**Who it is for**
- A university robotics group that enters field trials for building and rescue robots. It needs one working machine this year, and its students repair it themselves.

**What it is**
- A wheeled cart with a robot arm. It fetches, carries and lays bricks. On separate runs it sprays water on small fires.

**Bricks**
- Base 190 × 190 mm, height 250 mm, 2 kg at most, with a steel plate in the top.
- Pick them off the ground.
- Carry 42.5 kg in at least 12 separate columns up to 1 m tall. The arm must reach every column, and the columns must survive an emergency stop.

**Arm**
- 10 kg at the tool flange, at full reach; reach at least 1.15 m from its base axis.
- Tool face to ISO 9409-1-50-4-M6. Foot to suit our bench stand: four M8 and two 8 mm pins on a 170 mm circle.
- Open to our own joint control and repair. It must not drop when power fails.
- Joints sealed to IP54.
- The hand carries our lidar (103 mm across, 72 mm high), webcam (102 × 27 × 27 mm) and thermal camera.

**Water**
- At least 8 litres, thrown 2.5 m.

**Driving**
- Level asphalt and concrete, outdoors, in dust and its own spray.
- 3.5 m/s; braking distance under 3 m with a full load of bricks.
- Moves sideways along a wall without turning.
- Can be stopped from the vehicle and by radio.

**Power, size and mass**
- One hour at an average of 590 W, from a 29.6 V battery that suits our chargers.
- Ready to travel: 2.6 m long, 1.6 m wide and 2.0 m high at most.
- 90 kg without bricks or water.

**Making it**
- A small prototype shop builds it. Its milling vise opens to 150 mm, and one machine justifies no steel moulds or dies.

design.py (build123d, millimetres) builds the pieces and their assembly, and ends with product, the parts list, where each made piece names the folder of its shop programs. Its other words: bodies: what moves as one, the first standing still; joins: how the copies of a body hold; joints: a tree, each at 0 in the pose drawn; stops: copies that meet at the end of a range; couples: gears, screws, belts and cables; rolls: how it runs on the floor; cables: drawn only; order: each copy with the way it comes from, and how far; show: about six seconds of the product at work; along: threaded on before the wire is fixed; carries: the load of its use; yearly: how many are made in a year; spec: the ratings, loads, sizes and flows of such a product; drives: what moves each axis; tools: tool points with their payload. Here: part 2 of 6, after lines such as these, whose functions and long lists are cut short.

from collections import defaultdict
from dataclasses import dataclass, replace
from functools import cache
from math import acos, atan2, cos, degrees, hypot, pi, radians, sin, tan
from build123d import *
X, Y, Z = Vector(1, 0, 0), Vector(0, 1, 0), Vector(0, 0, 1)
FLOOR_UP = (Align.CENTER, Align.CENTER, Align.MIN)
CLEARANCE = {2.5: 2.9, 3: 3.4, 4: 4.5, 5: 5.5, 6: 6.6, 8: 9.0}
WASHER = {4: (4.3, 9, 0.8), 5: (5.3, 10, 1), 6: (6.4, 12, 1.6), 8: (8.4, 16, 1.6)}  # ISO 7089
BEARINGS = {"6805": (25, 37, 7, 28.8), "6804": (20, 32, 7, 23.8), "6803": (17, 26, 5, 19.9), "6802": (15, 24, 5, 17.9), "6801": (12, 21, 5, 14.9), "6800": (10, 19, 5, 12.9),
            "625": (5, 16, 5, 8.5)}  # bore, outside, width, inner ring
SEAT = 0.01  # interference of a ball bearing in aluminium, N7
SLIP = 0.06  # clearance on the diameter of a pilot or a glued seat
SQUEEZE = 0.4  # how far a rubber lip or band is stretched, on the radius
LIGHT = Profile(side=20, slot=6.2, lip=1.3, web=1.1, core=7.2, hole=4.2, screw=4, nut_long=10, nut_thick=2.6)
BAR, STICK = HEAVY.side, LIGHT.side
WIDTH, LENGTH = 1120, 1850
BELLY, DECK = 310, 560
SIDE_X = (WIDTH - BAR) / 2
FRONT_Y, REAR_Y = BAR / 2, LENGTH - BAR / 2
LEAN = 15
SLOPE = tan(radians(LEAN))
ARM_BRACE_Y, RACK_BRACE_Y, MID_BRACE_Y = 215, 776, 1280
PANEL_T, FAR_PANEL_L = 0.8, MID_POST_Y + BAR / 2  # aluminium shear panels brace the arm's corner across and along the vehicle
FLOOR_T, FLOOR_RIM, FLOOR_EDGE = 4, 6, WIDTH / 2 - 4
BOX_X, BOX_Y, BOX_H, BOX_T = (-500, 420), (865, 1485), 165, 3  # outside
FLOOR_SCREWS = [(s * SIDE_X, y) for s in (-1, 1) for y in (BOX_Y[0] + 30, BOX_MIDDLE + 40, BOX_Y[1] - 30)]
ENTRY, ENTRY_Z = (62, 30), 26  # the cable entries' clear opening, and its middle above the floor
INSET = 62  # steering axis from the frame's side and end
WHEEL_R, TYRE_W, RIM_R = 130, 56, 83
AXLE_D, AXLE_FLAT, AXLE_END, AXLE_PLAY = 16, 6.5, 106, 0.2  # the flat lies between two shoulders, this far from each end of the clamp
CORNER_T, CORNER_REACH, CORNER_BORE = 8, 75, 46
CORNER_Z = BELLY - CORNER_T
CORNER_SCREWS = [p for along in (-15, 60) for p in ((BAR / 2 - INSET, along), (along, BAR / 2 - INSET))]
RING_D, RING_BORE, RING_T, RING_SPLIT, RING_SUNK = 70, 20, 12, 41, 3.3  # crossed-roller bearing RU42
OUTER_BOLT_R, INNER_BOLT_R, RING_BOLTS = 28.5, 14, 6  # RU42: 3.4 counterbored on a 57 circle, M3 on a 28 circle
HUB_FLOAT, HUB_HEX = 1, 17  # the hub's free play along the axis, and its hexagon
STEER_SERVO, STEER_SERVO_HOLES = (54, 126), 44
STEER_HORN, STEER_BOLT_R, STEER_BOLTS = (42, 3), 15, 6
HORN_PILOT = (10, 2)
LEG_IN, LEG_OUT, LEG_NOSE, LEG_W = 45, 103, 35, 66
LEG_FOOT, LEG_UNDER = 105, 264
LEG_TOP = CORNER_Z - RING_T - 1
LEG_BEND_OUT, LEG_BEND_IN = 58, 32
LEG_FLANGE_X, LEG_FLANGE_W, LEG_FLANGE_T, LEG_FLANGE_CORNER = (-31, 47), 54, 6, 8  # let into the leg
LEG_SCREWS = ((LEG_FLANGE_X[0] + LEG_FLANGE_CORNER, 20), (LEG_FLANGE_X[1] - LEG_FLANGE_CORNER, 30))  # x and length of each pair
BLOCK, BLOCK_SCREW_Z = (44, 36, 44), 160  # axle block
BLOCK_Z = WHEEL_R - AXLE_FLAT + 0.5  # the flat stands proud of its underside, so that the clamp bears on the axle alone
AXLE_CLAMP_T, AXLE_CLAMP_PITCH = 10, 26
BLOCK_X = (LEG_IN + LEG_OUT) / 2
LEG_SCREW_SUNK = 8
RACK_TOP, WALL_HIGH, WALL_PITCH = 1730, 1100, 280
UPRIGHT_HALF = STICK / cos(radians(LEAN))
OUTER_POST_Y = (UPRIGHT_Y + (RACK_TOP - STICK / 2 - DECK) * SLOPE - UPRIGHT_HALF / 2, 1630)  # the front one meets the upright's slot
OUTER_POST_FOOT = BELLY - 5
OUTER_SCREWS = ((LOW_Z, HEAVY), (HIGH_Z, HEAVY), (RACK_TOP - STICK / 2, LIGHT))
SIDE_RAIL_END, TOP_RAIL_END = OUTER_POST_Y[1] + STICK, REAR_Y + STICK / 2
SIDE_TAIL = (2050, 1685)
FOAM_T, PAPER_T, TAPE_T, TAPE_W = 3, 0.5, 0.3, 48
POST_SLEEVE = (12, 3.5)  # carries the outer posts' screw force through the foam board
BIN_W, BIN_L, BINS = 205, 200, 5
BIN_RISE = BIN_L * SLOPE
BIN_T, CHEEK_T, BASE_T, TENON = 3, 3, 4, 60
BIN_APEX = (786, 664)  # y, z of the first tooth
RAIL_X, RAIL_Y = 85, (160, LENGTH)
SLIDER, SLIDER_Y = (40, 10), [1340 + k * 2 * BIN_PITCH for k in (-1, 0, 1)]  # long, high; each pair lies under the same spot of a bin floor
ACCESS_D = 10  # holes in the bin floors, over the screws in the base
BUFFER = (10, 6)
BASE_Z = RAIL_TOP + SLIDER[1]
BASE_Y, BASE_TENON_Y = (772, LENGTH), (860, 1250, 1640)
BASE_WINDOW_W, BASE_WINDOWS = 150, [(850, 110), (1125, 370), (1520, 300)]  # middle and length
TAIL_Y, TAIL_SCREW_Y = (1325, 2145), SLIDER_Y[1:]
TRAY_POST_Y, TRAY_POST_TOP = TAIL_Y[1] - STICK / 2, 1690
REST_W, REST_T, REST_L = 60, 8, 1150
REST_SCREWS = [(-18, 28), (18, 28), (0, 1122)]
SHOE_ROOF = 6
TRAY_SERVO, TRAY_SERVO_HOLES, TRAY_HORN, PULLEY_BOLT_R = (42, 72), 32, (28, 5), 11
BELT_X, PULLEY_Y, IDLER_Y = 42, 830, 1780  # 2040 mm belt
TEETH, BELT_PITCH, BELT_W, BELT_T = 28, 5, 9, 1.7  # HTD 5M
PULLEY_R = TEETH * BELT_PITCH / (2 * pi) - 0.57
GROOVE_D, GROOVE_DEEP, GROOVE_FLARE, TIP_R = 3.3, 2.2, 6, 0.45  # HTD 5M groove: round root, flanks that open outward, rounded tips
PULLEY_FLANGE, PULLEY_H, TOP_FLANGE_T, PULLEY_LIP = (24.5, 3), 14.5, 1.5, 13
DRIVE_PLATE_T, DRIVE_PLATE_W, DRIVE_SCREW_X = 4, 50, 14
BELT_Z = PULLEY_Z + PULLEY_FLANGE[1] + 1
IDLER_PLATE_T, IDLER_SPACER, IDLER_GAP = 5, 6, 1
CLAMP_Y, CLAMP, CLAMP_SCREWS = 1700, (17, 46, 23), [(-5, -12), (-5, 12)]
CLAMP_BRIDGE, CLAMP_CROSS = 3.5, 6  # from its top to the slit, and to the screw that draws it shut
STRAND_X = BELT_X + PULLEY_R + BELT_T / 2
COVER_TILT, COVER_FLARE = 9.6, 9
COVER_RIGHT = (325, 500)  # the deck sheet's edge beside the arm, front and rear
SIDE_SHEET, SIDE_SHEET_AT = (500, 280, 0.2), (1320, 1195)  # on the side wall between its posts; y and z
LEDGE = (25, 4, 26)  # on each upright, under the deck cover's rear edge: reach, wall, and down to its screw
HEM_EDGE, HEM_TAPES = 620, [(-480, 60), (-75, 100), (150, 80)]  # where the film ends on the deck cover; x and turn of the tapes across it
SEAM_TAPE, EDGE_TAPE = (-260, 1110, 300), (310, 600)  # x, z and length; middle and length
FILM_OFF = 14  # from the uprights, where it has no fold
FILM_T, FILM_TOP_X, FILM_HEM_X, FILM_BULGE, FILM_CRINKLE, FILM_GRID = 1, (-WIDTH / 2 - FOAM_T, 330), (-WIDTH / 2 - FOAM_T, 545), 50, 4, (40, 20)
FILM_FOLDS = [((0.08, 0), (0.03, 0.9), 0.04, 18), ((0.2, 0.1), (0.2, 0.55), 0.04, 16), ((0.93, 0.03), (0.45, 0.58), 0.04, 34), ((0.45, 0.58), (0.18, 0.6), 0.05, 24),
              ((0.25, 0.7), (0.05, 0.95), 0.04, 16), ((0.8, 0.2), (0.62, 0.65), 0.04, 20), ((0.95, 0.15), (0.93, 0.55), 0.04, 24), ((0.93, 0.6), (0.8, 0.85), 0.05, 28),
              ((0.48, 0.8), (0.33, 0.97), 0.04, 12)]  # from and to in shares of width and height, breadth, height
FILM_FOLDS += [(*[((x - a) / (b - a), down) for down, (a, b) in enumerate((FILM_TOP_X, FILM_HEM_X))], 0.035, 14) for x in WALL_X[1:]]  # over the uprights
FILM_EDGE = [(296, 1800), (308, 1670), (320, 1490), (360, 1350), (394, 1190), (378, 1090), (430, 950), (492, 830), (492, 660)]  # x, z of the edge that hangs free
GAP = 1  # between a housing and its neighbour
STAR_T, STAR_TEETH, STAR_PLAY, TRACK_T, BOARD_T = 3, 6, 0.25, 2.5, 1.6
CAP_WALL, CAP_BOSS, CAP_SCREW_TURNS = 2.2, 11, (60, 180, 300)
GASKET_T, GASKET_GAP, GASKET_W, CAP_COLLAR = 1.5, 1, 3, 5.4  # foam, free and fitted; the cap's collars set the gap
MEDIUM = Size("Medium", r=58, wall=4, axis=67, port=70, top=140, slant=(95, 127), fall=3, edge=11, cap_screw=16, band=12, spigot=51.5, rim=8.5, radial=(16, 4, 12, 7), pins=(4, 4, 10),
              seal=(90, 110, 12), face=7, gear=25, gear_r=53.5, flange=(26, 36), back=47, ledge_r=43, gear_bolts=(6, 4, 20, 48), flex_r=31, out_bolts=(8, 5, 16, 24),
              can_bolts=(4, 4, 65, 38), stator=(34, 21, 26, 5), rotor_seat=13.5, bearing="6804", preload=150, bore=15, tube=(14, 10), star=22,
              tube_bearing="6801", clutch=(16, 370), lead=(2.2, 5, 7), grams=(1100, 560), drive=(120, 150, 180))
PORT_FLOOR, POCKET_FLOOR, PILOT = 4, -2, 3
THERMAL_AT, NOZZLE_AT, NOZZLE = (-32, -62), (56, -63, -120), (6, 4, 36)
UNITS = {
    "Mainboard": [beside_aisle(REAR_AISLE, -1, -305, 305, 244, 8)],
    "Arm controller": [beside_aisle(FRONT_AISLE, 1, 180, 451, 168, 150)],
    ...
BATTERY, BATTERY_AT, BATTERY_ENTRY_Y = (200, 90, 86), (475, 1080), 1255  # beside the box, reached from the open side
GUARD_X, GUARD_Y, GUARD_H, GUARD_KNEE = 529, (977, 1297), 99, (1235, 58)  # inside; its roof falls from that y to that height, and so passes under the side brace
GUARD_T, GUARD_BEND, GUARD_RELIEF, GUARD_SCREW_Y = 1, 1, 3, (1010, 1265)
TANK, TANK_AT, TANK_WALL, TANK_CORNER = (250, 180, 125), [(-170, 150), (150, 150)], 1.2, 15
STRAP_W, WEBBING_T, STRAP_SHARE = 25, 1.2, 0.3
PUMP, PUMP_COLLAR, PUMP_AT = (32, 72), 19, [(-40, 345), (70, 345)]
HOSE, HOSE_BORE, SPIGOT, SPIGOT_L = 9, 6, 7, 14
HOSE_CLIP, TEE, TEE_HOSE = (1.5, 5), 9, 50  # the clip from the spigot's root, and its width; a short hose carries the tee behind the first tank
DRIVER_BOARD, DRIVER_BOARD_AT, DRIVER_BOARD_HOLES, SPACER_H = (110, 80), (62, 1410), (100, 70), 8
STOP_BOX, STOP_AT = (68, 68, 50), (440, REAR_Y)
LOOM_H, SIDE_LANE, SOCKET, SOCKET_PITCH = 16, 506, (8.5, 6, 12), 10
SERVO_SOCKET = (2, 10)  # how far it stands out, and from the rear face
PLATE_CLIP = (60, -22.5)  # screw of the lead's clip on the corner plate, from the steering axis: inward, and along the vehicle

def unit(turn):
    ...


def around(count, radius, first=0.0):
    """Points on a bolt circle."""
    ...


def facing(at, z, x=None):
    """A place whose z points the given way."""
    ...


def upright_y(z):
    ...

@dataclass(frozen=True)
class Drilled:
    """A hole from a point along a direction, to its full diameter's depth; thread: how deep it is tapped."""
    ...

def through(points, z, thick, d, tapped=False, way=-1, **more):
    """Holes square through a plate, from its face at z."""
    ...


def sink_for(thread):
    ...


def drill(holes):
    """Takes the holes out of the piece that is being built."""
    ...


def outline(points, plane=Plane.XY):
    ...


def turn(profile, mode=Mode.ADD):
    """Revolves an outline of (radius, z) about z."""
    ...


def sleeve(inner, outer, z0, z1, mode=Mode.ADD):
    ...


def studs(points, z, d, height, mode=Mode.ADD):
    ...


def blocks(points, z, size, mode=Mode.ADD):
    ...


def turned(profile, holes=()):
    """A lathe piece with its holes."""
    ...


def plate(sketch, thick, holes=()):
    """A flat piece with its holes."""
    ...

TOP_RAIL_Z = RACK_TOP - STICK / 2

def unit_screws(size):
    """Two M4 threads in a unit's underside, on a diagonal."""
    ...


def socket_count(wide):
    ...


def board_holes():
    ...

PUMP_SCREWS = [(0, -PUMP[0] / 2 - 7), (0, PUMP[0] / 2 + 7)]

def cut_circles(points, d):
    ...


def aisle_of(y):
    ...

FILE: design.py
@cache
def make_unit(name):
    """A bought box or board, standing on z = 0; its terminals are on the side toward its aisle."""
    x, y, size = UNITS[name][0]
    w, d, h = size
    front = -1 if y > aisle_of(y) else 1
    with BuildPart() as box:
        if name in ("Mainboard", "Wheel driver"):
            blocks([(0, 0)], h, (w, d, BOARD_T))
            studs([(sx * (w / 2 - 12), sy * (d / 2 - 12)) for sx in (-1, 1) for sy in (-1, 1)], 0, 8, h)
        else:
            blocks([(0, -front * SOCKET[1] / 2)], 0, (w, d - SOCKET[1], h))
            fillet(box.edges().filter_by(Axis.Z), 4)
            row = socket_count(w) // 2
            blocks([(SOCKET_PITCH * k, front * (d - SOCKET[1]) / 2) for k in range(-row, row + 1)], LOOM_H - SOCKET[2] / 2, SOCKET)
        if name == "Mainboard":
            blocks([(-50, -10)], h, (92, 92, 10))  # processor and its cooler
            blocks([(-50 + 8 * k, -10) for k in range(-5, 6)], h, (2, 92, 48))
            studs([(-50, -10)], h + 46, 90, 18)
            blocks([(-50, -75 - 10 * k) for k in range(4)], h, (133, 5, 34))  # memory
            blocks([(45 + 20 * k, 40) for k in range(4)], h, (8, 89, 12))  # card slots
            blocks([(70, -60)], h, (42, 42, 12))
            blocks([(0, d / 2 - 12)], h, (w - 50, 24, 30))  # sockets
        elif name == "Wheel driver":
            studs([(16 * k - 56, 3) for k in range(8)], h, 10, 20)
            blocks([(s * 35, 17) for s in (-1, 1)], h, (40, 10, 9))
            blocks([(0, front * (d / 2 - 6))], h, (w - 36, 12, 16))
        elif name == "Arm controller":
            blocks([(12 * k, 0) for k in range(-15, -4)], h - 2, (5, d - 50, 2), Mode.SUBTRACT)
            blocks([(30 + 22 * k, -20) for k in range(8)], h, (16, 50, 10))  # safety and signal terminals
        elif name == "Router":
            studs([(s * (w / 2 - 12), d / 2 - 10) for s in (-1, 1)], h, 9, 110)
        elif name.startswith("Converter"):
            blocks([(9 * k, 0) for k in range(-int(w / 20), int(w / 20) + 1)], h - 12, (5, d, 12), Mode.SUBTRACT)
        elif name == "Contactor":
            blocks([(0, 0)], h, (48, 24, 18))  # the cover of its studs
        elif name == "Radio stop":
            studs([(w / 2 - 10, 0)], h, 8, 90)
        studs(unit_screws(size), 0, 4, 8, Mode.SUBTRACT)
    return box.part


@cache
def make_battery():
    with BuildPart() as pack:
        Box(*BATTERY, align=FLOOR_UP)
        chamfer(pack.edges().filter_by(Axis.X), 3)
        blocks([(BATTERY[0] / 2, 0)], ENTRY_Z - 12, (20, 24, 12))  # XT90 plug
    return pack.part


# The guard's outer wall, between its bends: flat x is the vehicle's y, flat y the height above the floor
GUARD_WALL = [(GUARD_Y[0] + GUARD_BEND, GUARD_BEND + GUARD_T), (GUARD_Y[1] - GUARD_BEND, GUARD_BEND + GUARD_T), (GUARD_Y[1] - GUARD_BEND, GUARD_KNEE[1]),
              (GUARD_KNEE[0], GUARD_H - GUARD_BEND), (GUARD_Y[0] + GUARD_BEND, GUARD_H - GUARD_BEND)]
GUARD_HOLES = [(y, CLEARANCE[5]) for y in GUARD_SCREW_Y] + [(FLOOR_SCREWS[-2][1], 12)]  # the last clears the head of a floor screw


def guard_flanges():
    """Each flange's edge, the way that it folds, and its straight length: the foot folds outward, the ends and the roof toward the box."""
    foot, cover = FLOOR_EDGE - GUARD_X - GUARD_T - GUARD_BEND, GUARD_X - BOX_X[1] - GUARD_BEND - 0.5
    return [(Vector(a), Vector(b), *((-1, cover) if k else (1, foot))) for k, (a, b) in enumerate(zip(GUARD_WALL, GUARD_WALL[1:] + GUARD_WALL[:1]))]


@cache
def make_battery_guard():
    """Covers the pack, its plug and its cable entry against knocks, rain and spray."""
    outer = GUARD_BEND + GUARD_T
    with BuildPart() as guard:
        extrude(outline(GUARD_WALL), GUARD_T, dir=Z)
        for start, end, fold, straight in guard_flanges():
            middle = fold * (GUARD_BEND + GUARD_T / 2)
            with BuildSketch(Plane(start + Z * (GUARD_T / 2 + middle), x_dir=(end - start).cross(Z), z_dir=start - end)):
                Circle(outer)
                Circle(GUARD_BEND, mode=Mode.SUBTRACT)
                with Locations((outer / 2, -fold * outer / 2)):
                    Rectangle(outer, outer, mode=Mode.INTERSECT)
                with Locations((outer - GUARD_T / 2, fold * straight / 2)):
                    Rectangle(GUARD_T, straight)
            extrude(amount=-(end - start).length)
        with Locations(*[(x, y, GUARD_T / 2) for x, y in GUARD_WALL]):
            Sphere(GUARD_RELIEF / 2, mode=Mode.SUBTRACT)
        drill([Drilled((y, GUARD_T, SIDE_X - GUARD_X), (0, -1, 0), d, GUARD_T) for y, d in GUARD_HOLES])
    return guard.part


@cache
def make_barb():
    """A hose spigot on z = 0; the hose is stretched over its ridge."""
    bore, ridge = NOZZLE[1] / 2, SPIGOT_L - 6
    return turned([(bore, 0), (HOSE_BORE / 2, 0), (HOSE_BORE / 2, ridge), (SPIGOT / 2, ridge), (HOSE_BORE / 2 - 0.3, SPIGOT_L), (bore, SPIGOT_L)])


TANK_SPIGOT, PUMP_SPIGOTS = facing((0, TANK[1] / 2, 8), Y), [facing((s * PUMP_COLLAR, 0, LOOM_H), X * s) for s in (-1, 1)]
TEE_SPIGOTS = [facing(out * TEE / 2, out) for out in (-Y, X, Y)]


@cache
def make_hose_tee():
    barb = make_barb()
    with BuildPart() as tee:
        Box(TEE, TEE, TEE)
        add([at * barb for at in TEE_SPIGOTS])
        with Locations(*TEE_SPIGOTS[:2]):
            Cylinder(NOZZLE[1] / 2, TEE / 2 + 2, align=(Align.CENTER, Align.CENTER, Align.MAX), mode=Mode.SUBTRACT)
        with Locations(TEE_SPIGOTS[2]):
            Cylinder(NOZZLE[1] / 2, TEE, mode=Mode.SUBTRACT)
    return tee.part


@cache
def make_hose_clip():
    """On a spigot's stem; its ear is pinched, and squeezes the hose."""
    r, (start, wide) = HOSE / 2 - SQUEEZE, HOSE_CLIP
    with BuildPart() as clip:
        sleeve(r, r + 0.5, start, start + wide)
        blocks([(r + 1.3, 0)], start, (2, 3, wide))
    return clip.part


@cache
def make_tank():
    (w, d, h), barb = TANK, make_barb()
    with BuildPart() as tank:
        Box(w, d, h, align=FLOOR_UP)
        fillet(tank.edges().filter_by(Axis.Y), TANK_CORNER)
        studs([(0, -40)], h, 48, 22)  # filler cap with a vent valve
        with BuildSketch(Plane.XZ):
            with Locations((0, h / 2)):
                RectangleRounded(w - 2 * TANK_WALL, h - 2 * TANK_WALL, TANK_CORNER - TANK_WALL)
        extrude(amount=d / 2 - TANK_WALL, both=True, mode=Mode.SUBTRACT)
        studs([(0, -40)], h - 2 * TANK_WALL, 40, 22, Mode.SUBTRACT)
        add(TANK_SPIGOT * barb)
        with Locations(TANK_SPIGOT):
            Cylinder(NOZZLE[1] / 2, 4 * TANK_WALL, mode=Mode.SUBTRACT)
    return tank.part


@cache
def make_lashing(size):
    """Webbing round a pack or tank and through the floor, with its buckle."""
    _, d, h = size
    with BuildPart() as strap:
        blocks([(0, 0)], -FLOOR_T - WEBBING_T, (STRAP_W, d + 2 * WEBBING_T, h + FLOOR_T + 2 * WEBBING_T))
        blocks([(0, 0)], -FLOOR_T, (STRAP_W, d, h + FLOOR_T), Mode.SUBTRACT)
        blocks([(0, 0)], h + WEBBING_T, (STRAP_W + 6, 36, 8))
    return strap.part


@cache
def make_pump():
    """The impeller's chamber is drawn as a plain bore."""
    (d, h), barb = PUMP, make_barb()
    with BuildPart() as pump:
        with BuildSketch():
            SlotOverall(d + 26, 16, rotation=90)
        extrude(amount=8)
        turn([(0, 0), (PUMP_COLLAR - 1, 0), (PUMP_COLLAR - 1, 24), (d / 2, 26), (d / 2, h, 2), (0, h)])
        with Locations(facing((0, 0, LOOM_H), X)):
            Cylinder(HOSE / 2, 2 * PUMP_COLLAR)
            Cylinder(NOZZLE[1] / 2, 2 * PUMP_COLLAR, mode=Mode.SUBTRACT)
        add([at * barb for at in PUMP_SPIGOTS])
        studs(PUMP_SCREWS, 0, 4, 8, Mode.SUBTRACT)
    return pump.part


@cache
def make_driver_board():
    """Carries the microcontroller and the transistors for magnets and pumps."""
    with BuildSketch() as sketch:
        Rectangle(*DRIVER_BOARD)
        with Locations(*board_holes()):
            Circle(1.6, mode=Mode.SUBTRACT)
    return plate(sketch.sketch, BOARD_T)


STOP_SCREWS = [(-STOP_BOX[0] / 2 - 9, 0), (STOP_BOX[0] / 2 + 9, 0)]


@cache
def make_stop_button():
    w, d, h = STOP_BOX
    with BuildPart() as button:
        Box(w, d, h, align=FLOOR_UP)
        fillet(button.edges().filter_by(Axis.Z), 6)
        blocks([(0, 0)], 0, (w + 36, 20, 4))
        turn([(0, h), (11, h), (11, h + 14), (20, h + 14), (20, h + 26, 5), (0, h + 26)])
        studs(STOP_SCREWS, 0, CLEARANCE[5], 4, Mode.SUBTRACT)
    return button.part


# ================================================================ wheel corners; z is the height above the ground, x points inward


def square(pitch):
    return around(4, pitch / 2**0.5, 45)


def corner_plate_sketch():
    far, near = CORNER_REACH, BAR - INSET
    with BuildSketch() as sketch:
        add(outline([(-INSET, -INSET), (far, -INSET), (far, near), (38, 28), (28, 38), (near, far), (-INSET, far)]))
        fillet(sketch.vertices(), 4)
        Circle(CORNER_BORE / 2, mode=Mode.SUBTRACT)
    return sketch.sketch


OUTER_BOLTS, INNER_BOLTS, HORN_BOLTS = around(RING_BOLTS, OUTER_BOLT_R), around(RING_BOLTS, INNER_BOLT_R), around(STEER_BOLTS, STEER_BOLT_R)
CORNER_HOLES = (through(CORNER_SCREWS, 0, CORNER_T, CLEARANCE[5], way=1) + through(OUTER_BOLTS, 0, CORNER_T, 3, tapped=True, way=1)
                + through(square(STEER_SERVO_HOLES), 0, CORNER_T, CLEARANCE[4], way=1, sink=sink_for(4))
                + through([PLATE_CLIP, PLATE_CLIP[::-1]], 0, CORNER_T, 5, tapped=True, way=1))  # two threads for the clip, so that one plate serves every corner


@cache
def make_corner_plate():
    return plate(corner_plate_sketch(), CORNER_T, CORNER_HOLES)


@cache
def make_servo(size, holes, horn, thread):
    """The case."""
    side, long = size
    with BuildPart() as case:
        Box(side, side, long, align=FLOOR_UP)
        chamfer(case.edges().filter_by(Axis.Z), 2)
        for z in (0.3 * long, 0.75 * long):  # seams between gear, motor and driver
            blocks([(0, 0)], z, (side, side, 1), Mode.SUBTRACT)
            blocks([(0, 0)], z, (side - 4, side - 4, 1))
        for across in ((side + 2 * SERVO_SOCKET[0], 14, 8), (14, side + 2 * SERVO_SOCKET[0], 8)):
            blocks([(0, 0)], long - SERVO_SOCKET[1] - 4, across)
        studs([(0, 0)], 0, horn[0] + 0.2, 14.1, Mode.SUBTRACT)
        sleeve(0, horn[0] / 2 + 1.1, 10.9, 14.1, Mode.SUBTRACT)
        studs(square(holes), 0, thread, 10, Mode.SUBTRACT)
    return case.part


@cache
def make_horn(horn, bolts, bolt_r, thread):
    (d, proud), (pilot, high) = horn, HORN_PILOT
    with BuildPart() as output:
        turn([(0, -proud - high), (pilot / 2 - SLIP / 2, -proud - high, 0.4), (pilot / 2 - SLIP / 2, -proud), (d / 2, -proud), (d / 2, 11), (d / 2 + 1, 11), (d / 2 + 1, 14), (0, 14)])
        studs(around(bolts, bolt_r), -proud, thread, 10, Mode.SUBTRACT)
    return output.part


@cache
def make_steering_ring(inner):
    split, mid = RING_SPLIT / 2, RING_T / 2
    with BuildPart() as ring:
        if inner:
            turn([(RING_BORE / 2, 0, 0.5), (split, 0), (split, mid - 2), (split + 2, mid), (split, mid + 2), (split, RING_T), (RING_BORE / 2, RING_T, 0.5)])
            studs(INNER_BOLTS, 0, 3, RING_T, Mode.SUBTRACT)
        else:
            split += 0.1
            turn([(split, 0), (RING_D / 2, 0, 0.6), (RING_D / 2, RING_T, 0.6), (split, RING_T), (split, mid + 2), (split + 2, mid), (split, mid - 2)])
            studs(OUTER_BOLTS, 0, CLEARANCE[3], RING_T, Mode.SUBTRACT)
            studs(OUTER_BOLTS, 0, 6.5, RING_SUNK, Mode.SUBTRACT)
    return ring.part


def hexagon(flats):
    return around(6, flats / 2 / cos(radians(30)), 30)


LEG_FLANGE_Z, LEG_BOSS_Z = LEG_TOP - LEG_FLANGE_T, CORNER_Z - RING_T
HUB_TOP, HUB_HEX_Z = CORNER_T - STEER_HORN[1], (LEG_FLANGE_Z + HUB_FLOAT - CORNER_Z, HUB_FLOAT - RING_T)
STEERING_HUB = [(HORN_PILOT[0] / 2, HUB_HEX_Z[0], 0.5), ((RING_BORE - SLIP) / 2, HUB_HEX_Z[0], 1.5), ((RING_BORE - SLIP) / 2, HUB_FLOAT), (CORNER_BORE / 2 - 1, HUB_FLOAT, 0.5),
                (CORNER_BORE / 2 - 1, HUB_TOP, 0.5), (HORN_PILOT[0] / 2, HUB_TOP, 0.5)]
STEERING_HUB_HOLES = through(HORN_BOLTS, HUB_FLOAT, HUB_TOP - HUB_FLOAT, CLEARANCE[4], way=1, sink=sink_for(4))


@cache
def make_steering_hub():
    """Screwed to the horn. It slides in the bearing's bore and turns the leg flange by its hexagon, so the servo takes no axial load."""
    with BuildPart() as hub:
        turn(STEERING_HUB)
        with BuildSketch(Plane.XY.offset(HUB_HEX_Z[0])):
            Circle(RING_BORE)
            add(outline(hexagon(HUB_HEX - SLIP)), mode=Mode.SUBTRACT)
        extrude(amount=HUB_HEX_Z[1] - HUB_HEX_Z[0], mode=Mode.SUBTRACT)
        drill(STEERING_HUB_HOLES)
    return hub.part


LEG_BOSS_D = RING_SPLIT - 1
LEG_BOLTS = [[(x, s * (LEG_FLANGE_W / 2 - LEG_FLANGE_CORNER)) for s in (-1, 1)] for x, _ in LEG_SCREWS]
LEG_SEATS = [LEG_TOP - length + WASHER[5][2] for _, length in LEG_SCREWS]
LEG_FLANGE_HOLES = (through(INNER_BOLTS, LEG_FLANGE_Z, LEG_BOSS_Z - LEG_FLANGE_Z, CLEARANCE[3], way=1, sink=sink_for(3))
                    + through(LEG_BOLTS[0] + LEG_BOLTS[1], LEG_FLANGE_Z, LEG_FLANGE_T, 5, tapped=True, way=1))


def leg_flange_sketch(play=0.0):
    with BuildSketch() as sketch:
        with Locations((sum(LEG_FLANGE_X) / 2, 0)):
            RectangleRounded(LEG_FLANGE_X[1] - LEG_FLANGE_X[0] + 2 * play, LEG_FLANGE_W + 2 * play, LEG_FLANGE_CORNER + play)
    return sketch.sketch


@cache
def make_leg_flange():
    """Screwed to the bearing's inner ring. It bridges the leg's thin neck and takes the wheel's moment where the nylon is deep."""
    with BuildPart() as flange:
        extrude(Pos(0, 0, LEG_FLANGE_Z) * leg_flange_sketch(), LEG_FLANGE_T, dir=Z)
        studs([(0, 0)], LEG_TOP, LEG_BOSS_D, LEG_BOSS_Z - LEG_TOP)
        extrude(outline(hexagon(HUB_HEX), Plane.XY.offset(LEG_FLANGE_Z)), RING_T, dir=Z, mode=Mode.SUBTRACT)
        drill(LEG_FLANGE_HOLES)
    return flange.part


@cache
def make_leg():
    (bw, bd, _), bh = BLOCK, BLOCK_Z + BLOCK[2] - LEG_FOOT
    with BuildPart() as leg:
        with BuildSketch(Plane.XZ) as side:
            add(outline([(-LEG_NOSE, LEG_UNDER), (LEG_IN, LEG_UNDER), (LEG_IN, LEG_FOOT), (LEG_OUT, LEG_FOOT), (LEG_OUT, LEG_TOP), (-LEG_NOSE, LEG_TOP)]))
            for corner, radius in (((LEG_OUT, LEG_TOP), LEG_BEND_OUT), ((LEG_IN, LEG_UNDER), LEG_BEND_IN)):
                fillet(side.vertices().sort_by_distance(corner)[0], radius)
        extrude(amount=LEG_W / 2, both=True)
        fillet(leg.edges().filter_by(Axis.Z).group_by(Axis.X)[0], 14)
        fillet([e for face in leg.faces().filter_by(Axis.Y) for e in face.edges() if e.center().X > LEG_IN + 30 and e.center().Z > LEG_FOOT + 1], 3)
        blocks([(BLOCK_X, 0)], LEG_FOOT, (bw + 0.5, bd + 0.3, bh), Mode.SUBTRACT)
        blocks([(BLOCK_X, 0)], LEG_FOOT + bh + 6, (bw, LEG_W - 12, 77), Mode.SUBTRACT)  # hollow
        blocks([(BLOCK_X, s * (bd + LEG_W) / 4) for s in (-1, 1)], LEG_FOOT, (bw, 7, 44), Mode.SUBTRACT)  # pockets beside the block
        studs([(BLOCK_X, 0)], LEG_FOOT + bh, 14, 6, Mode.SUBTRACT)
        with Locations(facing((BLOCK_X, 0, WHEEL_R), X)):
            Cylinder(AXLE_D / 2 + 0.5, 2 * bw, mode=Mode.SUBTRACT)
        with Locations(*[facing((BLOCK_X, s * LEG_W / 2, BLOCK_SCREW_Z), Y * s) for s in (-1, 1)]):
            CounterBoreHole(CLEARANCE[6] / 2, 6.3, LEG_SCREW_SUNK, LEG_W / 2)
        extrude(Pos(0, 0, LEG_FLANGE_Z) * leg_flange_sketch(0.25), LEG_FLANGE_T, dir=Z, mode=Mode.SUBTRACT)
        for bolts, seat in zip(LEG_BOLTS, LEG_SEATS):
            studs(bolts, seat, CLEARANCE[5], LEG_TOP - seat, Mode.SUBTRACT)
            studs(bolts, seat - LEG_BEND_IN, 10.8, LEG_BEND_IN, Mode.SUBTRACT)
    return leg.part


AXLE_CLAMP_SCREWS = square(AXLE_CLAMP_PITCH)
AXLE_BORE = [Drilled((-BLOCK[0] / 2, 0, WHEEL_R - BLOCK_Z), (1, 0, 0), AXLE_D, BLOCK[0], sink=AXLE_D + 1, reamed=True)]
AXLE_BLOCK_HOLES = [Drilled((0, -BLOCK[1] / 2, BLOCK_SCREW_Z - BLOCK_Z), (0, 1, 0), 6, BLOCK[1], thread=BLOCK[1]),
                    *[Drilled((s * 12.5, -BLOCK[1] / 2, 28), (0, 1, 0), 14, BLOCK[1]) for s in (-1, 1)],
                    *[Drilled((x, y, 0), (0, 0, 1), 5, 15, thread=12, blind=True) for x, y in AXLE_CLAMP_SCREWS]]
AXLE_CLAMP_HOLES = through(AXLE_CLAMP_SCREWS, AXLE_CLAMP_T, AXLE_CLAMP_T, CLEARANCE[5])


@cache
def make_axle_block():
    """Its bore breaks out below, where the axle's flat stands out of it."""
    with BuildPart() as block:
        Box(*BLOCK, align=FLOOR_UP)
        drill(AXLE_BORE + AXLE_BLOCK_HOLES)
    return block.part


@cache
def make_axle_clamp():
    """Lies in the axle's flat between its shoulders, which set the tyre under the steering axis and keep the wheel on. Four M5 press it with 16 kN: the flat lifts at 74 N m."""
    with BuildSketch() as sketch:
        Rectangle(*BLOCK[:2])
    return plate(sketch.sketch, AXLE_CLAMP_T, AXLE_CLAMP_HOLES)


# The hub motor lies along z, which points to the leg
MOTOR_R, MOTOR_HALF, HUB_RACE = 53.5, 14, ((-24, -14), (23, 33))


@cache
def make_hub_stator():
    with BuildPart() as stator:
        with BuildSketch():
            Circle(40)
            Circle(35, mode=Mode.SUBTRACT)
            with PolarLocations((MOTOR_R + 39) / 2 - 0.2, 27):
                Rectangle(MOTOR_R - 39, 5)
        extrude(amount=MOTOR_HALF, both=True)
        sleeve(0, 36, -1.5, 1.5)
        studs(around(5, 23), -2, 16, 4, Mode.SUBTRACT)
        turn([(0, HUB_RACE[0][0]), (AXLE_D / 2 - 0.02, HUB_RACE[0][0]), (AXLE_D / 2 - 0.02, HUB_RACE[0][1] + 0.1), (10, HUB_RACE[0][1] + 0.1), (10, HUB_RACE[1][0] - 0.1),
              (AXLE_D / 2 - 0.02, HUB_RACE[1][0] - 0.1), (AXLE_D / 2 - 0.02, AXLE_END, 1), (0, AXLE_END)])
        blocks([(AXLE_FLAT + 2, 0)], BLOCK_X - BLOCK[0] / 2 - AXLE_PLAY, (4, AXLE_D, BLOCK[0] + 2 * AXLE_PLAY), Mode.SUBTRACT)
        studs([(0, 0)], 10, 8, AXLE_END, Mode.SUBTRACT)
    return stator.part


@cache
def make_hub_shell():
    return turned([(0, -36), (14, -36, 1.5), (15, -32), (19, -32), (21, -27), (35, -26), (37, -31), (50, -28), (58, -22), (62, -15), (74, -15), (79, -24), (RIM_R + 4, -24), (RIM_R + 4, -21), (RIM_R, -21),
                   (RIM_R, 21), (RIM_R + 4, 21), (RIM_R + 4, 24), (79, 24), (76, 0), (68, 0), (68, 20), (60, 20), (60, -14), (55, -20), (22, -24), (21, -14), (17.5, -14),
                   (17.5, -24), (12, -24), (12, -28), (0, -28)])


@cache
def make_hub_magnets():
    with BuildPart() as ring:
        sleeve(MOTOR_R + 3, 60, -MOTOR_HALF, MOTOR_HALF)
        with BuildSketch():
            with PolarLocations(MOTOR_R + 2.2, 30):
                Rectangle(3.2, 10)
        extrude(amount=MOTOR_HALF - 1, both=True)
    return ring.part


@cache
def make_hub_cover():
    with BuildPart() as cover:
        turn([(9, 33), (17.5, 33), (17.5, 23), (21, 23), (23, 26), (56, 22), (60, 20), (68, 20), (68, 24), (56, 26), (24, 30), (21, 36), (9, 36)])
        studs(around(6, 63.5), 23, 7, 4)
    return cover.part


@cache
def make_tyre():
    half = TYRE_W / 2
    with BuildPart() as tyre:
        with BuildSketch(Plane.XZ):
            with BuildLine():
                Polyline((RIM_R + 4.2, 21), (RIM_R, 21), (RIM_R, -21), (RIM_R + 4.2, -21))
                ThreePointArc((RIM_R + 4.2, -21), (WHEEL_R - 25, -half), (WHEEL_R - 6, -19))
                ThreePointArc((WHEEL_R - 6, -19), (WHEEL_R, 0), (WHEEL_R - 6, 19))
                ThreePointArc((WHEEL_R - 6, 19), (WHEEL_R - 25, half), (RIM_R + 4.2, 21))
            make_face()
            with Locations((WHEEL_R - 24, 0)):
                Ellipse(16, 21, mode=Mode.SUBTRACT)
            with Locations(*[(WHEEL_R - 0.01 * z * z, z) for z in (-8, 8)]):  # tread
                Rectangle(4, 3, mode=Mode.SUBTRACT)
        revolve(axis=Axis.Z)
    return tyre.part


# ================================================================ walls; flat x is the vehicle's y, flat y its height


def upright_front(z):
    return upright_y(z) - UPRIGHT_HALF


@cache
def make_wall_sheet():
    top = TOP_RAIL_Z
    return plate(outline([(upright_front(top - WALL_HIGH), top - WALL_HIGH), (TOP_RAIL_END, top - WALL_HIGH), (TOP_RAIL_END, top), (upright_front(top), top)]), FOAM_T)


@cache
def make_side_wall():
    low, top, end = OUTER_POST_FOOT, RACK_TOP, SIDE_RAIL_END
    with BuildSketch() as sketch:
        add(outline([(upright_front(low), low), (end, low), (end, DECK), SIDE_TAIL, (end, SIDE_TAIL[1]), (end, top), (upright_front(top), top)]))
        cut_circles([(y, z) for y in OUTER_POST_Y for z, _ in OUTER_SCREWS], POST_SLEEVE[0] + 0.3)
    return plate(sketch.sketch, FOAM_T)


# ================================================================ trays


def tooth(k, u, v):
    """(y, z) of a point u down the floor of bin k and v above it."""
    u, v, a = u + k * BIN_L, v + k * BIN_RISE, radians(LEAN)
    return (BIN_APEX[0] + u * cos(a) + v * sin(a), BIN_APEX[1] - u * sin(a) + v * cos(a))


BASE_TOP = BASE_Z + BASE_T
SLIDER_SCREWS = [(s * RAIL_X, y) for s in (-1, 1) for y in SLIDER_Y]
BASE_SCREWS = SLIDER_SCREWS + [(0, y) for y in TAIL_SCREW_Y]
BASE_HOLES = through([(STRAND_X + u, CLAMP_Y + v) for u, v in CLAMP_SCREWS], BASE_T, BASE_T, 3.2)
RISER_FOOT = -BIN_RISE - BIN_T


@cache
def make_tray_base():
    with BuildSketch() as sketch:
        with Locations((0, sum(BASE_Y) / 2)):
            Rectangle(BIN_W, BASE_Y[1] - BASE_Y[0])
        with Locations(*[(s * (BIN_W - CHEEK_T) / 2, y) for s in (-1, 1) for y in BASE_TENON_Y]):
            Rectangle(CHEEK_T, TENON + 0.2, mode=Mode.SUBTRACT)
        for y, long in BASE_WINDOWS:
            with Locations((0, y)):
                RectangleRounded(BASE_WINDOW_W, long, 25, mode=Mode.SUBTRACT)
        with Locations(*BASE_SCREWS):
            Circle(CLEARANCE[4] / 2, mode=Mode.SUBTRACT)
    return plate(sketch.sketch, BASE_T, BASE_HOLES)


@cache
def make_cheek():
    """A sawtooth with a tenon for each bin floor, and three into the base."""
    u0, u1 = (BIN_L - TENON) / 2, (BIN_L + TENON) / 2
    top = [tooth(k, u, v) for k in range(BINS) for u, v in ((BIN_T, RISER_FOOT), (BIN_T, -BIN_T), (u0, -BIN_T), (u0, 0), (u1, 0), (u1, -BIN_T))]
    top += [tooth(BINS, BIN_T, RISER_FOOT), tooth(BINS, BIN_T, -BIN_T), tooth(BINS, 20, -BIN_T)]
    under = [(y + s * TENON / 2, z) for y in reversed(BASE_TENON_Y) for s, z in ((1, BASE_TOP), (1, BASE_Z), (-1, BASE_Z), (-1, BASE_TOP))]
    return plate(outline([(BASE_Y[0], BASE_TOP), *top, (BASE_Y[1], BASE_TOP), *under]), CHEEK_T)

@cache
def make_bin_floor():
    """All are alike; through the last one's holes a driver reaches the screws of two sliders, the tail and the belt clamp."""
    middle = tooth(BINS - 1, BIN_L / 2, -BIN_T / 2)[0]
    below = [(k * RAIL_X, SLIDER_Y[-1]) for k in (-1, 0, 1)] + [(STRAND_X + u, CLAMP_Y + v) for u, v in CLAMP_SCREWS]
    with BuildSketch() as sketch:
        Rectangle(BIN_W, BIN_L)
        with Locations(*[(s * (BIN_W - CHEEK_T) / 2, 0) for s in (-1, 1)]):
            Rectangle(CHEEK_T, TENON + 0.2, mode=Mode.SUBTRACT)
        cut_circles([(x, (y - middle) / cos(radians(LEAN))) for x, y in below], ACCESS_D)
    return plate(sketch.sketch, BIN_T)


@cache
def make_riser(last=False):
    with BuildSketch() as sketch:
        Rectangle(BIN_W, BIN_RISE, align=(Align.CENTER, Align.MIN))
        if last:
            with Locations(*REST_SCREWS[:2]):
                Circle(1.6, mode=Mode.SUBTRACT)
    return plate(sketch.sketch, BIN_T)


REST_HOLES = through(REST_SCREWS[:2], REST_T, REST_T, 2) + through(REST_SCREWS[2:], REST_T, REST_T, 3.2)


def back_rest_sketch():
    return outline([(-REST_W / 2, 0), (REST_W / 2, 0), (REST_W / 2, REST_L, 8), (-REST_W / 2, REST_L, 8)])


@cache
def make_back_rest():
    return plate(back_rest_sketch(), REST_T, REST_HOLES)


def rest_back(along):
    """(y, z) on the back rest's rear face."""
    return tooth(BINS, BIN_T + REST_T, RISER_FOOT + along)


@cache
def make_rest_shoe():
    """Caps the tray's post and takes the back rest's top screw."""
    def here(along):
        y, z = rest_back(along)
        return (y - TRAY_POST_Y, z - TRAY_POST_TOP)

    low, high, screw = here(REST_SCREWS[2][1] - 28), here(REST_SCREWS[2][1] + 12), here(REST_SCREWS[2][1])
    wall = STICK / 2 + 3
    with BuildPart() as shoe:
        extrude(outline([low, (wall, low[1]), (wall, SHOE_ROOF), (-6, SHOE_ROOF), (-6, high[1]), high], Plane.YZ.offset(-wall)), 2 * wall, dir=X)
        blocks([(0, 0)], -40, (STICK + 0.4, STICK + 0.4, 40), Mode.SUBTRACT)
        studs([(0, 0)], 0, CLEARANCE[5], SHOE_ROOF, Mode.SUBTRACT)
        drill([Drilled((0, *screw), (0, cos(radians(LEAN)), -sin(radians(LEAN))), 2.3, 8.5)])
    return shoe.part


@cache
def make_slider():
    """Its pad lies on the rail at z = 0; its head runs in the slot."""
    long, high = SLIDER
    neck, under = LIGHT.slot / 2 - 0.15, -LIGHT.lip - 0.2
    side = [(STICK / 2, high), (STICK / 2, 0), (neck, 0), (neck, under), (4.8, under), (4.8, under - 2.4)]
    with BuildPart() as slider:
        extrude(outline(side + [(-x, z) for x, z in reversed(side)], Plane.XZ), long / 2, both=True)
        studs([(0, 0)], 0.5, 4, high, Mode.SUBTRACT)
    return slider.part


@cache
def make_buffer():
    d, h = BUFFER
    return turned([(0, -5), (2, -5, 0.4), (2, 0), (d / 2, 0), (d / 2, h, 1), (0, h)])


def drive_plate_sketch(reach, bore):
    """The shaft stands at the origin; the screws into the cross member lie reach away along y."""
    with BuildSketch() as sketch:
        way = 1 if reach > 0 else -1
        with Locations((0, (reach + way * (BAR / 2 - DRIVE_PLATE_W / 2)) / 2)):
            RectangleRounded(DRIVE_PLATE_W, abs(reach) + BAR / 2 + DRIVE_PLATE_W / 2, 4)
        with Locations((-DRIVE_SCREW_X, reach), (DRIVE_SCREW_X, reach)):
            SlotCenterToCenter(6, CLEARANCE[5], rotation=90, mode=Mode.SUBTRACT)  # tensions the belt
        if bore:
            Circle(bore / 2, mode=Mode.SUBTRACT)
    return sketch.sketch


SERVO_PLATE = (RACK_BRACE_Y - PULLEY_Y, TRAY_HORN[0] + 2)
SERVO_PLATE_HOLES = through(square(TRAY_SERVO_HOLES), DRIVE_PLATE_T, DRIVE_PLATE_T, CLEARANCE[3], sink=sink_for(3))
IDLER_PLATE = (REAR_Y - IDLER_Y, 0)
IDLER_PLATE_HOLES = through([(0, 0)], IDLER_PLATE_T, IDLER_PLATE_T, 5, tapped=True)


@cache
def make_servo_plate():
    return plate(drive_plate_sketch(*SERVO_PLATE), DRIVE_PLATE_T, SERVO_PLATE_HOLES)


@cache
def make_idler_plate():
    return plate(drive_plate_sketch(*IDLER_PLATE), IDLER_PLATE_T, IDLER_PLATE_HOLES)


PULLEY_BOLTS, IDLER_RACE = around(4, PULLEY_BOLT_R), BEARINGS["625"]
IDLER_SEAT = IDLER_SPACER - IDLER_GAP + IDLER_RACE[2]  # depth, from its underside
PULLEY_HOLES = through(PULLEY_BOLTS, PULLEY_H, PULLEY_H, CLEARANCE[3]) + through([(0, 0)], PULLEY_H, PULLEY_H, HORN_PILOT[0], reamed=True)
IDLER_HOLES = through(PULLEY_BOLTS, PULLEY_H, PULLEY_H, 3, tapped=True)


@cache
def teeth_sketch():
    root, flank = PULLEY_R - GROOVE_DEEP + GROOVE_D / 2, unit(GROOVE_FLARE)
    start = X * root + unit(GROOVE_FLARE + 90) * GROOVE_D / 2
    end = start + flank * GROOVE_DEEP
    with BuildSketch() as groove:
        with BuildLine():
            ThreePointArc(start, X * (PULLEY_R - GROOVE_DEEP), (start.X, -start.Y))
            Polyline((start.X, -start.Y), (end.X, -end.Y), end, start)
        make_face()
    with BuildSketch() as teeth:
        Circle(PULLEY_R)
        with PolarLocations(0, TEETH):
            add(groove.sketch, mode=Mode.SUBTRACT)
        fillet([v for v in teeth.vertices() if hypot(v.X, v.Y) > PULLEY_R - 0.01], TIP_R)
    return teeth.sketch


def toothed_wheel():
    """A flange, and the teeth on it."""
    flange_r, flange_t = PULLEY_FLANGE
    with BuildPart() as wheel:
        Cylinder(flange_r, flange_t, align=FLOOR_UP)
        extrude(Pos(0, 0, flange_t) * teeth_sketch(), PULLEY_H - flange_t, dir=Z)
    return wheel.part


@cache
def make_pulley():
    with BuildPart() as pulley:
        add(toothed_wheel())
        drill(PULLEY_HOLES)
    return pulley.part


@cache
def make_idler():
    """Toothed like the pulley; it hangs on its bearing by a lip."""
    with BuildPart() as idler:
        add(toothed_wheel())
        studs([(0, 0)], 0, PULLEY_LIP, PULLEY_H, Mode.SUBTRACT)
        studs([(0, 0)], 0, IDLER_RACE[1] - SEAT, IDLER_SEAT, Mode.SUBTRACT)
        drill(IDLER_HOLES)
    return idler.part


@cache
def make_top_flange():
    """On pulley and idler alike, so that the belt runs between two flanges."""
    with BuildSketch() as sketch:
        Circle(PULLEY_FLANGE[0])
        cut_circles([(0, 0)], PULLEY_LIP)
        cut_circles(PULLEY_BOLTS, CLEARANCE[3])
    return plate(sketch.sketch, TOP_FLANGE_T)


@cache
def make_belt():
    """Drawn as its backing, without teeth."""
    with BuildPart() as belt:
        with BuildSketch():
            SlotCenterToCenter(IDLER_Y - PULLEY_Y, 2 * (PULLEY_R + BELT_T), rotation=90)
            SlotCenterToCenter(IDLER_Y - PULLEY_Y, 2 * PULLEY_R, rotation=90, mode=Mode.SUBTRACT)
        extrude(amount=BELT_W)
    return belt.part


@cache
def make_belt_clamp():
    """Hangs from z = 0. The belt's teeth lie in the grooves of one jaw, and a cross screw draws the other jaw against its back."""
    wide, long, high = CLAMP
    row = int((long + GROOVE_D) / 2 / BELT_PITCH)  # a groove for every tooth that reaches into the jaw
    with BuildPart() as clamp:
        blocks([(0, 0)], -high, CLAMP)
        fillet(clamp.edges().filter_by(Axis.Z), 2)
        blocks([(0, 0)], -high, (BELT_T + 0.04, long, high - CLAMP_BRIDGE), Mode.SUBTRACT)
        studs([(-BELT_T / 2 - 0.6, k * BELT_PITCH) for k in range(-row, row + 1)], -high, GROOVE_D, BELT_Z + BELT_W + 0.5 - BASE_Z + high, Mode.SUBTRACT)
        drill([Drilled((wide / 2, 0, -CLAMP_CROSS), (-1, 0, 0), 3.2, wide / 2), Drilled((0, 0, -CLAMP_CROSS), (-1, 0, 0), 2.3, wide / 2)])
        studs(CLAMP_SCREWS, -11, 2.3, 11, Mode.SUBTRACT)
    return clamp.part


# ================================================================ splash covers

COVER_LEFT, COVER_FRONT = -WIDTH / 2 - 2, FOAM_T * sin(radians(COVER_TILT)) - PANEL_T - PAPER_T
COVER_PLANE = Plane((0, COVER_FRONT, DECK), x_dir=X, z_dir=(0, -sin(radians(COVER_TILT)), cos(radians(COVER_TILT))))
COVER_L = (upright_front(DECK) - COVER_FRONT) / (cos(radians(COVER_TILT)) - SLOPE * sin(radians(COVER_TILT)))  # it leans on the uprights
SIDE_COVER, SIDE_TAPE = [(0, 0), (700, 0), (660, -240), (-15, -228)], (330, -178, -236)  # the tape's place along the edge, its top, and where it leaves the board
COVER_AT = COVER_PLANE.location
COVER_TOP = COVER_AT * Pos(0, 0, FOAM_T)
SIDE_COVER_AT = COVER_AT * Pos(COVER_LEFT, 0, FOAM_T) * Rot(0, COVER_FLARE, 0) * facing((-FOAM_T, 0, -FOAM_T * tan(radians(COVER_FLARE))), X, Y)


@cache
def make_deck_cover():
    return plate(outline([(COVER_LEFT, 0), (COVER_RIGHT[0], 0), (COVER_RIGHT[1], COVER_L), (COVER_LEFT, COVER_L)]), FOAM_T)


@cache
def make_side_cover():
    return plate(outline(SIDE_COVER), FOAM_T)


@cache
def make_panel(wide, thick=PANEL_T):
    """A sheet as high as the frame."""
    return plate(outline([(0, 0), (wide, 0), (wide, DECK - BELLY), (0, DECK - BELLY)]), thick)


@cache
def make_side_sheet():
    with BuildPart() as sheet:
        Box(*SIDE_SHEET, align=FLOOR_UP)
    return sheet.part


@cache
def make_tape(long, wide=TAPE_W):
    with BuildPart() as tape:
        Box(long, wide, TAPE_T, align=FLOOR_UP)
    return tape.part


@cache
def make_folded_tape(long, flat, hanging, bend):
    """Folded over an edge along x: one part lies on z = 0 toward +y, the other hangs, turned down by the bend."""
    down, out = Vector(-cos(radians(bend)), -sin(radians(bend))), Vector(-sin(radians(bend)), cos(radians(bend))) * TAPE_T
    end = down * hanging
    side = [(flat, 0), (0, 0), (end.X, end.Y), (end.X + out.X, end.Y + out.Y), (-TAPE_T * tan(radians(bend / 2)), TAPE_T), (flat, TAPE_T)]
    with BuildPart() as tape:
        extrude(outline(side, Plane.YZ), long / 2, both=True)
    return tape.part


@cache
def make_hem_tape():
    """Runs along x from the deck cover up on to the film's hem."""
    under = [(-90, 0), (-24, 0), (-16, FILM_T), (60, FILM_T)]
    with BuildPart() as tape:
        extrude(outline(under + [(x, z + TAPE_T) for x, z in reversed(under)], Plane.XZ), TAPE_W / 2, both=True)
    return tape.part


@cache
def make_side_tape():
    """From the side cover's lower edge down to the lower rail."""
    along, top, edge = SIDE_TAPE
    stations = [SIDE_COVER_AT * Pos(along, v, -TAPE_T / 2) * Rot(90, 0, 0) for v in (top, edge)]
    stations += [facing((-WIDTH / 2 - TAPE_T / 2, stations[1].position.Y, z), -Z, Y) for z in (BELLY + BAR, BELLY)]
    with BuildPart() as tape:
        with BuildSketch(*stations):
            Rectangle(TAPE_W, TAPE_T)
        loft(ruled=True)
    return tape.part


@cache
def make_ledge():
    """Its back lies on the upright's face, y = 0; z runs up the upright to the deck cover's underside."""
    (reach, wall, screw), fall = LEDGE, tan(radians(LEAN + COVER_TILT))
    side = [(0, 0), (-reach, -reach * fall), (-reach, -reach * fall - wall), (-wall, -wall * fall - 2 * wall), (-wall, -screw - 8), (0, -screw - 8)]
    with BuildPart() as ledge:
        extrude(outline(side, Plane.YZ), STICK / 2, both=True)
        drill([Drilled((0, -wall, -screw), (0, 1, 0), CLEARANCE[4], wall)])
    return ledge.part


def film_fold(share, down):
    """How far the film stands off the uprights, at a share of its width and of its height."""
    ridges = 0
    for (u0, v0), (u1, v1), broad, high in FILM_FOLDS:
        along = min(max(((share - u0) * (u1 - u0) + (down - v0) * (v1 - v0)) / ((u1 - u0) ** 2 + (v1 - v0) ** 2), 0), 1)
        ridges += high / (1 + (hypot(share - u0 - along * (u1 - u0), down - v0 - along * (v1 - v0)) / broad) ** 2) ** 2
    crinkle = FILM_CRINKLE * sin(47 * share + 5 * sin(13 * down)) * sin(31 * down + 4 * sin(17 * share))
    taut = sin(pi / 2 * min(max(10 * share - 0.5, 0), 1)) ** 2  # it is pulled flat where it is taped to the side wall
    return FILM_OFF + taut * (min(ridges, 54) + crinkle * min(8 - 8 * share, 1) ** 2) * sin(pi * down) ** 0.6


@cache
def make_film():
    foot = COVER_L - (FILM_OFF - FOAM_T * (sin(radians(COVER_TILT)) + SLOPE * cos(radians(COVER_TILT)))) / (cos(radians(COVER_TILT)) - SLOPE * sin(radians(COVER_TILT)))
    hem = [COVER_PLANE.from_local_coords((0, y, FOAM_T)) for y in (foot, HEM_EDGE)]
    lift, brow, (across, rows) = COVER_PLANE.z_dir * FILM_T, upright_front(RACK_TOP) - FILM_OFF, FILM_GRID
    sections = []
    for k in range(across + 1):
        share = k / across
        top_x, hem_x = (a + (b - a) * share for a, b in (FILM_TOP_X, FILM_HEM_X))

        def points(side):
            return [Vector(hem_x + (top_x - hem_x) * (z - hem[0].Z) / (RACK_TOP - hem[0].Z), y, z) for y, z in side]

        heights = [(row / rows, RACK_TOP + (hem[0].Z - RACK_TOP) * row / rows) for row in range(1, rows)]
        drape = [(upright_front(z) - film_fold(share, down), z) for down, z in heights]
        roof = [(TOP_RAIL_END, RACK_TOP), ((brow + TOP_RAIL_END) / 2, RACK_TOP + FILM_BULGE * sin(pi * share**1.5) ** 2), (brow, RACK_TOP)]
        inner = [points(roof), points([roof[2], *drape, (hem[0].Y, hem[0].Z)])]
        outer = [points([(y - FILM_T * (y == brow), z + FILM_T) for y, z in roof]),
                 points([(brow - FILM_T, roof[2][1] + FILM_T), *[(y - FILM_T, z) for y, z in drape], (hem[0].Y - FILM_T, hem[0].Z + lift.Z)])]
        tip = points([(hem[1].Y, hem[1].Z), (hem[1].Y + lift.Y, hem[1].Z + lift.Z)])
        curves = [Edge.make_spline(run, parameters=list(range(len(run)))) for run in (*inner, *outer)]
        lines = [Edge.make_line(a, b) for a, b in ((inner[1][-1], tip[0]), tip, (tip[1], outer[1][-1]), (outer[0][0], inner[0][0]))]
        sections.append(Face(Wire([*curves[:2], *lines[:3], curves[3], curves[2], lines[3]])))
    with BuildSketch(Plane.XZ) as beyond:
        with BuildLine():
            Spline(*FILM_EDGE)
            Polyline(FILM_EDGE[-1], (WIDTH, FILM_EDGE[-1][1]), (WIDTH, FILM_EDGE[0][1]), FILM_EDGE[0])
        make_face()
    with BuildPart() as film:
        loft(sections)
        extrude(beyond.sketch, LENGTH + 50, dir=Y, mode=Mode.SUBTRACT)
    return film.part


@cache
def make_seam_tape():
    """Closes the seam across the film and follows its folds; as thick as the film."""
    (x, z, long), layer = SEAM_TAPE, Pos(0, -FILM_T, 0) * make_film()
    with BuildPart() as tape:
        add(layer)
        with Locations((x, upright_front(z), z)):
            Box(long, 300, TAPE_W, mode=Mode.INTERSECT)
    return tape.part


# ================================================================ arm: shells


def port_frame(s):
    """A housing's port: z points out of it."""
    return facing((s.port, 0, s.axis), X, Z)


# At a drive's peak, in torque and bending at once, each of a port's 20, 12 or 10 screws bears 410, 410 or 230 N, and its friction holds 525, 525 or 300 N.
# The pins clock the port, and alone would bear the torque at which the brake slips.


def radial_ways(s, pinned=False):
    """Toward a port's screws, or its pins."""
    count = s.radial[0]
    return [unit((k + 0.5) * 360 / count) for k in range(count) if (k % (count // s.pins[0]) == 0) == pinned]


def radial_holes(s, r, wall, d, **more):
    """Inward from that radius: for the screws, and plain ones for the pins."""
    def hole(u, size, **kind):
        return Drilled(tuple(u * r - Z * s.radial[3]), tuple(-u), size, wall + 0.5, **kind)

    return [hole(u, d, **more) for u in radial_ways(s)] + [hole(u, s.pins[1]) for u in radial_ways(s, True)]


def moved(holes, place):
    """Holes given in a place's own coordinates, in the piece's."""
    plane = Plane(place)
    return [replace(h, at=tuple(plane.from_local_coords(h.at)), along=tuple(plane.from_local_coords(h.along) - plane.origin)) for h in holes]


def port_holes(s):
    """Countersunk, under the seal band."""
    return radial_holes(s, s.neck, s.neck - s.spigot, CLEARANCE[s.radial[1]], sink=sink_for(s.radial[1]))


def spigot_holes(s):
    return radial_holes(s, s.spigot, s.rim, s.radial[1], thread=s.rim + 0.5)


def port_seat(s):
    """What is bored out of a port, with its lead-in."""
    return [(0, -s.band), (s.spigot, -s.band), (s.spigot, -0.5), (s.spigot + 0.5, 0), (0, 0)]


def port_room(s, behind):
    """The cored way through a port, with the shoulder for its spigot."""
    floor = -s.band - PORT_FLOOR
    wide = [(0, -behind), (s.neck - s.wall, -behind), (s.neck - s.wall, floor - 3)] if behind > -floor + 3 else [(0, -behind), (s.spigot - 3, -behind)]
    return [*wide, (s.spigot - 3, floor), (s.spigot - 3, 0), (0, 0)]


def rim_plane(s):
    return Plane((0, 0, s.rim_z(0)), x_dir=(cos(radians(s.tilt)), 0, sin(radians(s.tilt))), z_dir=(-sin(radians(s.tilt)), 0, cos(radians(s.tilt))))


def cap_screws(s):
    return [tuple(unit(turn) * (s.r - 7.5))[:2] for turn in CAP_SCREW_TURNS]


def cap_pads(s, wide, stretch=1):
    """A pad round each cap screw, run out through the wall."""
    with BuildSketch() as sketch:
        for x, y in cap_screws(s):
            SlotCenterPoint((x * stretch * 1.1, y * 1.1), (x * stretch, y), wide)
    return sketch.sketch


def gear_seat(s):
    """The seal stops on the step between its own bore and the gear's."""
    bore, step = s.seal[1] / 2, GAP + s.seal[2]
    return [(0, GAP), (bore + 0.5, GAP), (bore, GAP + 0.5), (bore, step), (s.gear_r, step), (s.gear_r, s.flange[1]), (s.ledge_r, s.flange[1]), (s.ledge_r, s.back + 3), (0, s.back + 3)]


def ledge_holes(s):
    count, thread, _, radius = s.gear_bolts
    return through(around(count, radius, 180 / count), s.flange[1], s.back + 3 - s.flange[1], thread, tapped=True, way=1)


def cap_holes(s):
    return [Drilled((x, y, s.rim_z(x)), (0, 0, -1), 3, 11, thread=8.5, blind=True) for x, y in cap_screws(s)]


def housing_skin(s, more=0.0):
    """Barrel and neck; more lengthens their three ends."""
    neck = turned([(0, -s.port), (s.neck, -s.port), (s.neck, more), (0, more)])
    with BuildPart() as skin:
        sleeve(0, s.r, GAP - more, s.top + 20)
        split(bisect_by=rim_plane(s).offset(more), keep=Keep.BOTTOM)
        add(port_frame(s) * neck)
    return skin.part


def housing_room(s, stock=0.0):
    """The cored room. It leaves the gear's seat and ledge, and three bosses for the cap."""
    way = port_frame(s) * turned(port_room(s, s.port))
    with BuildPart() as window:
        add(way)
        sleeve(0, s.r - 1.5, 0, s.back, Mode.SUBTRACT)
    with BuildPart() as room:
        turn([(0, 0), (s.gear_r - stock, 0), (s.gear_r - stock, s.flange[1] - stock, *[stock] * bool(stock)), (s.ledge_r - stock, s.flange[1] - stock), (s.ledge_r - stock, s.back),
              (s.r - s.wall - 2, s.back), (s.r - s.wall, s.back + 2), (s.r - s.wall, s.top + 20), (0, s.top + 20)])
        for x, y in cap_screws(s):
            with BuildSketch(Plane.XY.offset(s.rim_z(x) - 15)):
                SlotCenterPoint((x * 1.05, y * 1.05), (x, y), 9)
            extrude(amount=15 + 2 + 2 * stock, mode=Mode.SUBTRACT)
        add(window.part)
    return room.part


@cache
def make_housing(s):
    skin, room, seat = housing_skin(s), housing_room(s), port_frame(s) * turned(port_seat(s))
    with BuildPart() as housing:
        add(skin)
        add([room, seat], mode=Mode.SUBTRACT)
        turn(gear_seat(s), Mode.SUBTRACT)
        drill(ledge_holes(s) + cap_holes(s) + moved(port_holes(s), port_frame(s)))
    return housing.part


def cap_seat(s, x):
    """z under the head of a cap screw."""
    return s.rim_z(x) + s.cap_screw - 6.5


def cap_dome(s, inset):
    """Its top falls away from the port."""
    with BuildPart() as dome:
        sleeve(0, s.r - inset, s.slant[0] - 5, s.top + 5)
        split(bisect_by=Plane((s.r, 0, s.top - inset), z_dir=(-s.fall, 0, 2 * s.r)), keep=Keep.BOTTOM)
        fillet(dome.faces().sort_by(Axis.Z)[-1].edges(), s.edge - inset)
    return dome.part


@cache
def make_cap(s):
    outside, inside, bosses = cap_dome(s, 0), cap_dome(s, CAP_WALL), cap_pads(s, CAP_BOSS)
    with BuildPart() as room:
        add(inside)
        extrude(bosses, s.top, dir=Z, mode=Mode.SUBTRACT)
    with BuildPart() as cap:
        add(outside)
        add(room.part, mode=Mode.SUBTRACT)
        split(bisect_by=rim_plane(s).offset(GASKET_GAP), keep=Keep.TOP)
        for x, y in cap_screws(s):
            studs([(x, y)], s.rim_z(x) - 2, CAP_COLLAR, 6)
        split(bisect_by=rim_plane(s), keep=Keep.TOP)
        for x, y in cap_screws(s):
            with Locations((x, y, s.top)):
                CounterBoreHole(CLEARANCE[3] / 2, 3.2, s.top - cap_seat(s, x), s.top)
    return cap.part


@cache
def make_cap_gasket(s):
    """Follows the slanted rim, with an eye round each screw; squeezed by a third."""
    stretch, outer = 1 / cos(radians(s.tilt)), s.r - 0.3
    eyes = cap_pads(s, CAP_BOSS, stretch)
    with BuildSketch() as sketch:
        Ellipse(outer * stretch, outer)
        Ellipse((outer - GASKET_W) * stretch, outer - GASKET_W, mode=Mode.SUBTRACT)
        add(eyes)
        Ellipse(outer * stretch, outer, mode=Mode.INTERSECT)
        with Locations(*[(x * stretch, y) for x, y in cap_screws(s)]):
            Circle(CAP_COLLAR / 2 + 0.3, mode=Mode.SUBTRACT)
    return plate(sketch.sketch, GASKET_T)


KNUCKLE_PORTS = (facing(X * MEDIUM.port, X, Y), facing(Y * -MEDIUM.port, -Y, -X))
KNUCKLE_BEND = MEDIUM.port - MEDIUM.band


def knuckle_body(radius, ends):
    """A quarter bend between the two ports, with a turned outline at each."""
    stub = turned(ends)
    with BuildPart() as body:
        with BuildSketch(Plane.YZ.offset(KNUCKLE_BEND)):
            Circle(radius)
        revolve(axis=Axis((KNUCKLE_BEND, -KNUCKLE_BEND, 0), Z), revolution_arc=90)
        add([port * stub for port in KNUCKLE_PORTS])
    return body.part


def knuckle_skin(more=0.0):
    return knuckle_body(MEDIUM.neck, [(0, -MEDIUM.band), (MEDIUM.neck, -MEDIUM.band), (MEDIUM.neck, more), (0, more)])


def knuckle_room(more=0.0):
    bore = MEDIUM.spigot - 1.5
    return knuckle_body(bore, [(0, -MEDIUM.band), (bore, -MEDIUM.band), (bore, more), (0, more)])


@cache
def make_knuckle():
    skin, room, seat = knuckle_skin(), knuckle_room(), turned(port_seat(MEDIUM))
    with BuildPart() as knuckle:
        add(skin)
        add([room, *[port * seat for port in KNUCKLE_PORTS]], mode=Mode.SUBTRACT)
        drill([h for port in KNUCKLE_PORTS for h in moved(port_holes(MEDIUM), port)])
    return knuckle.part
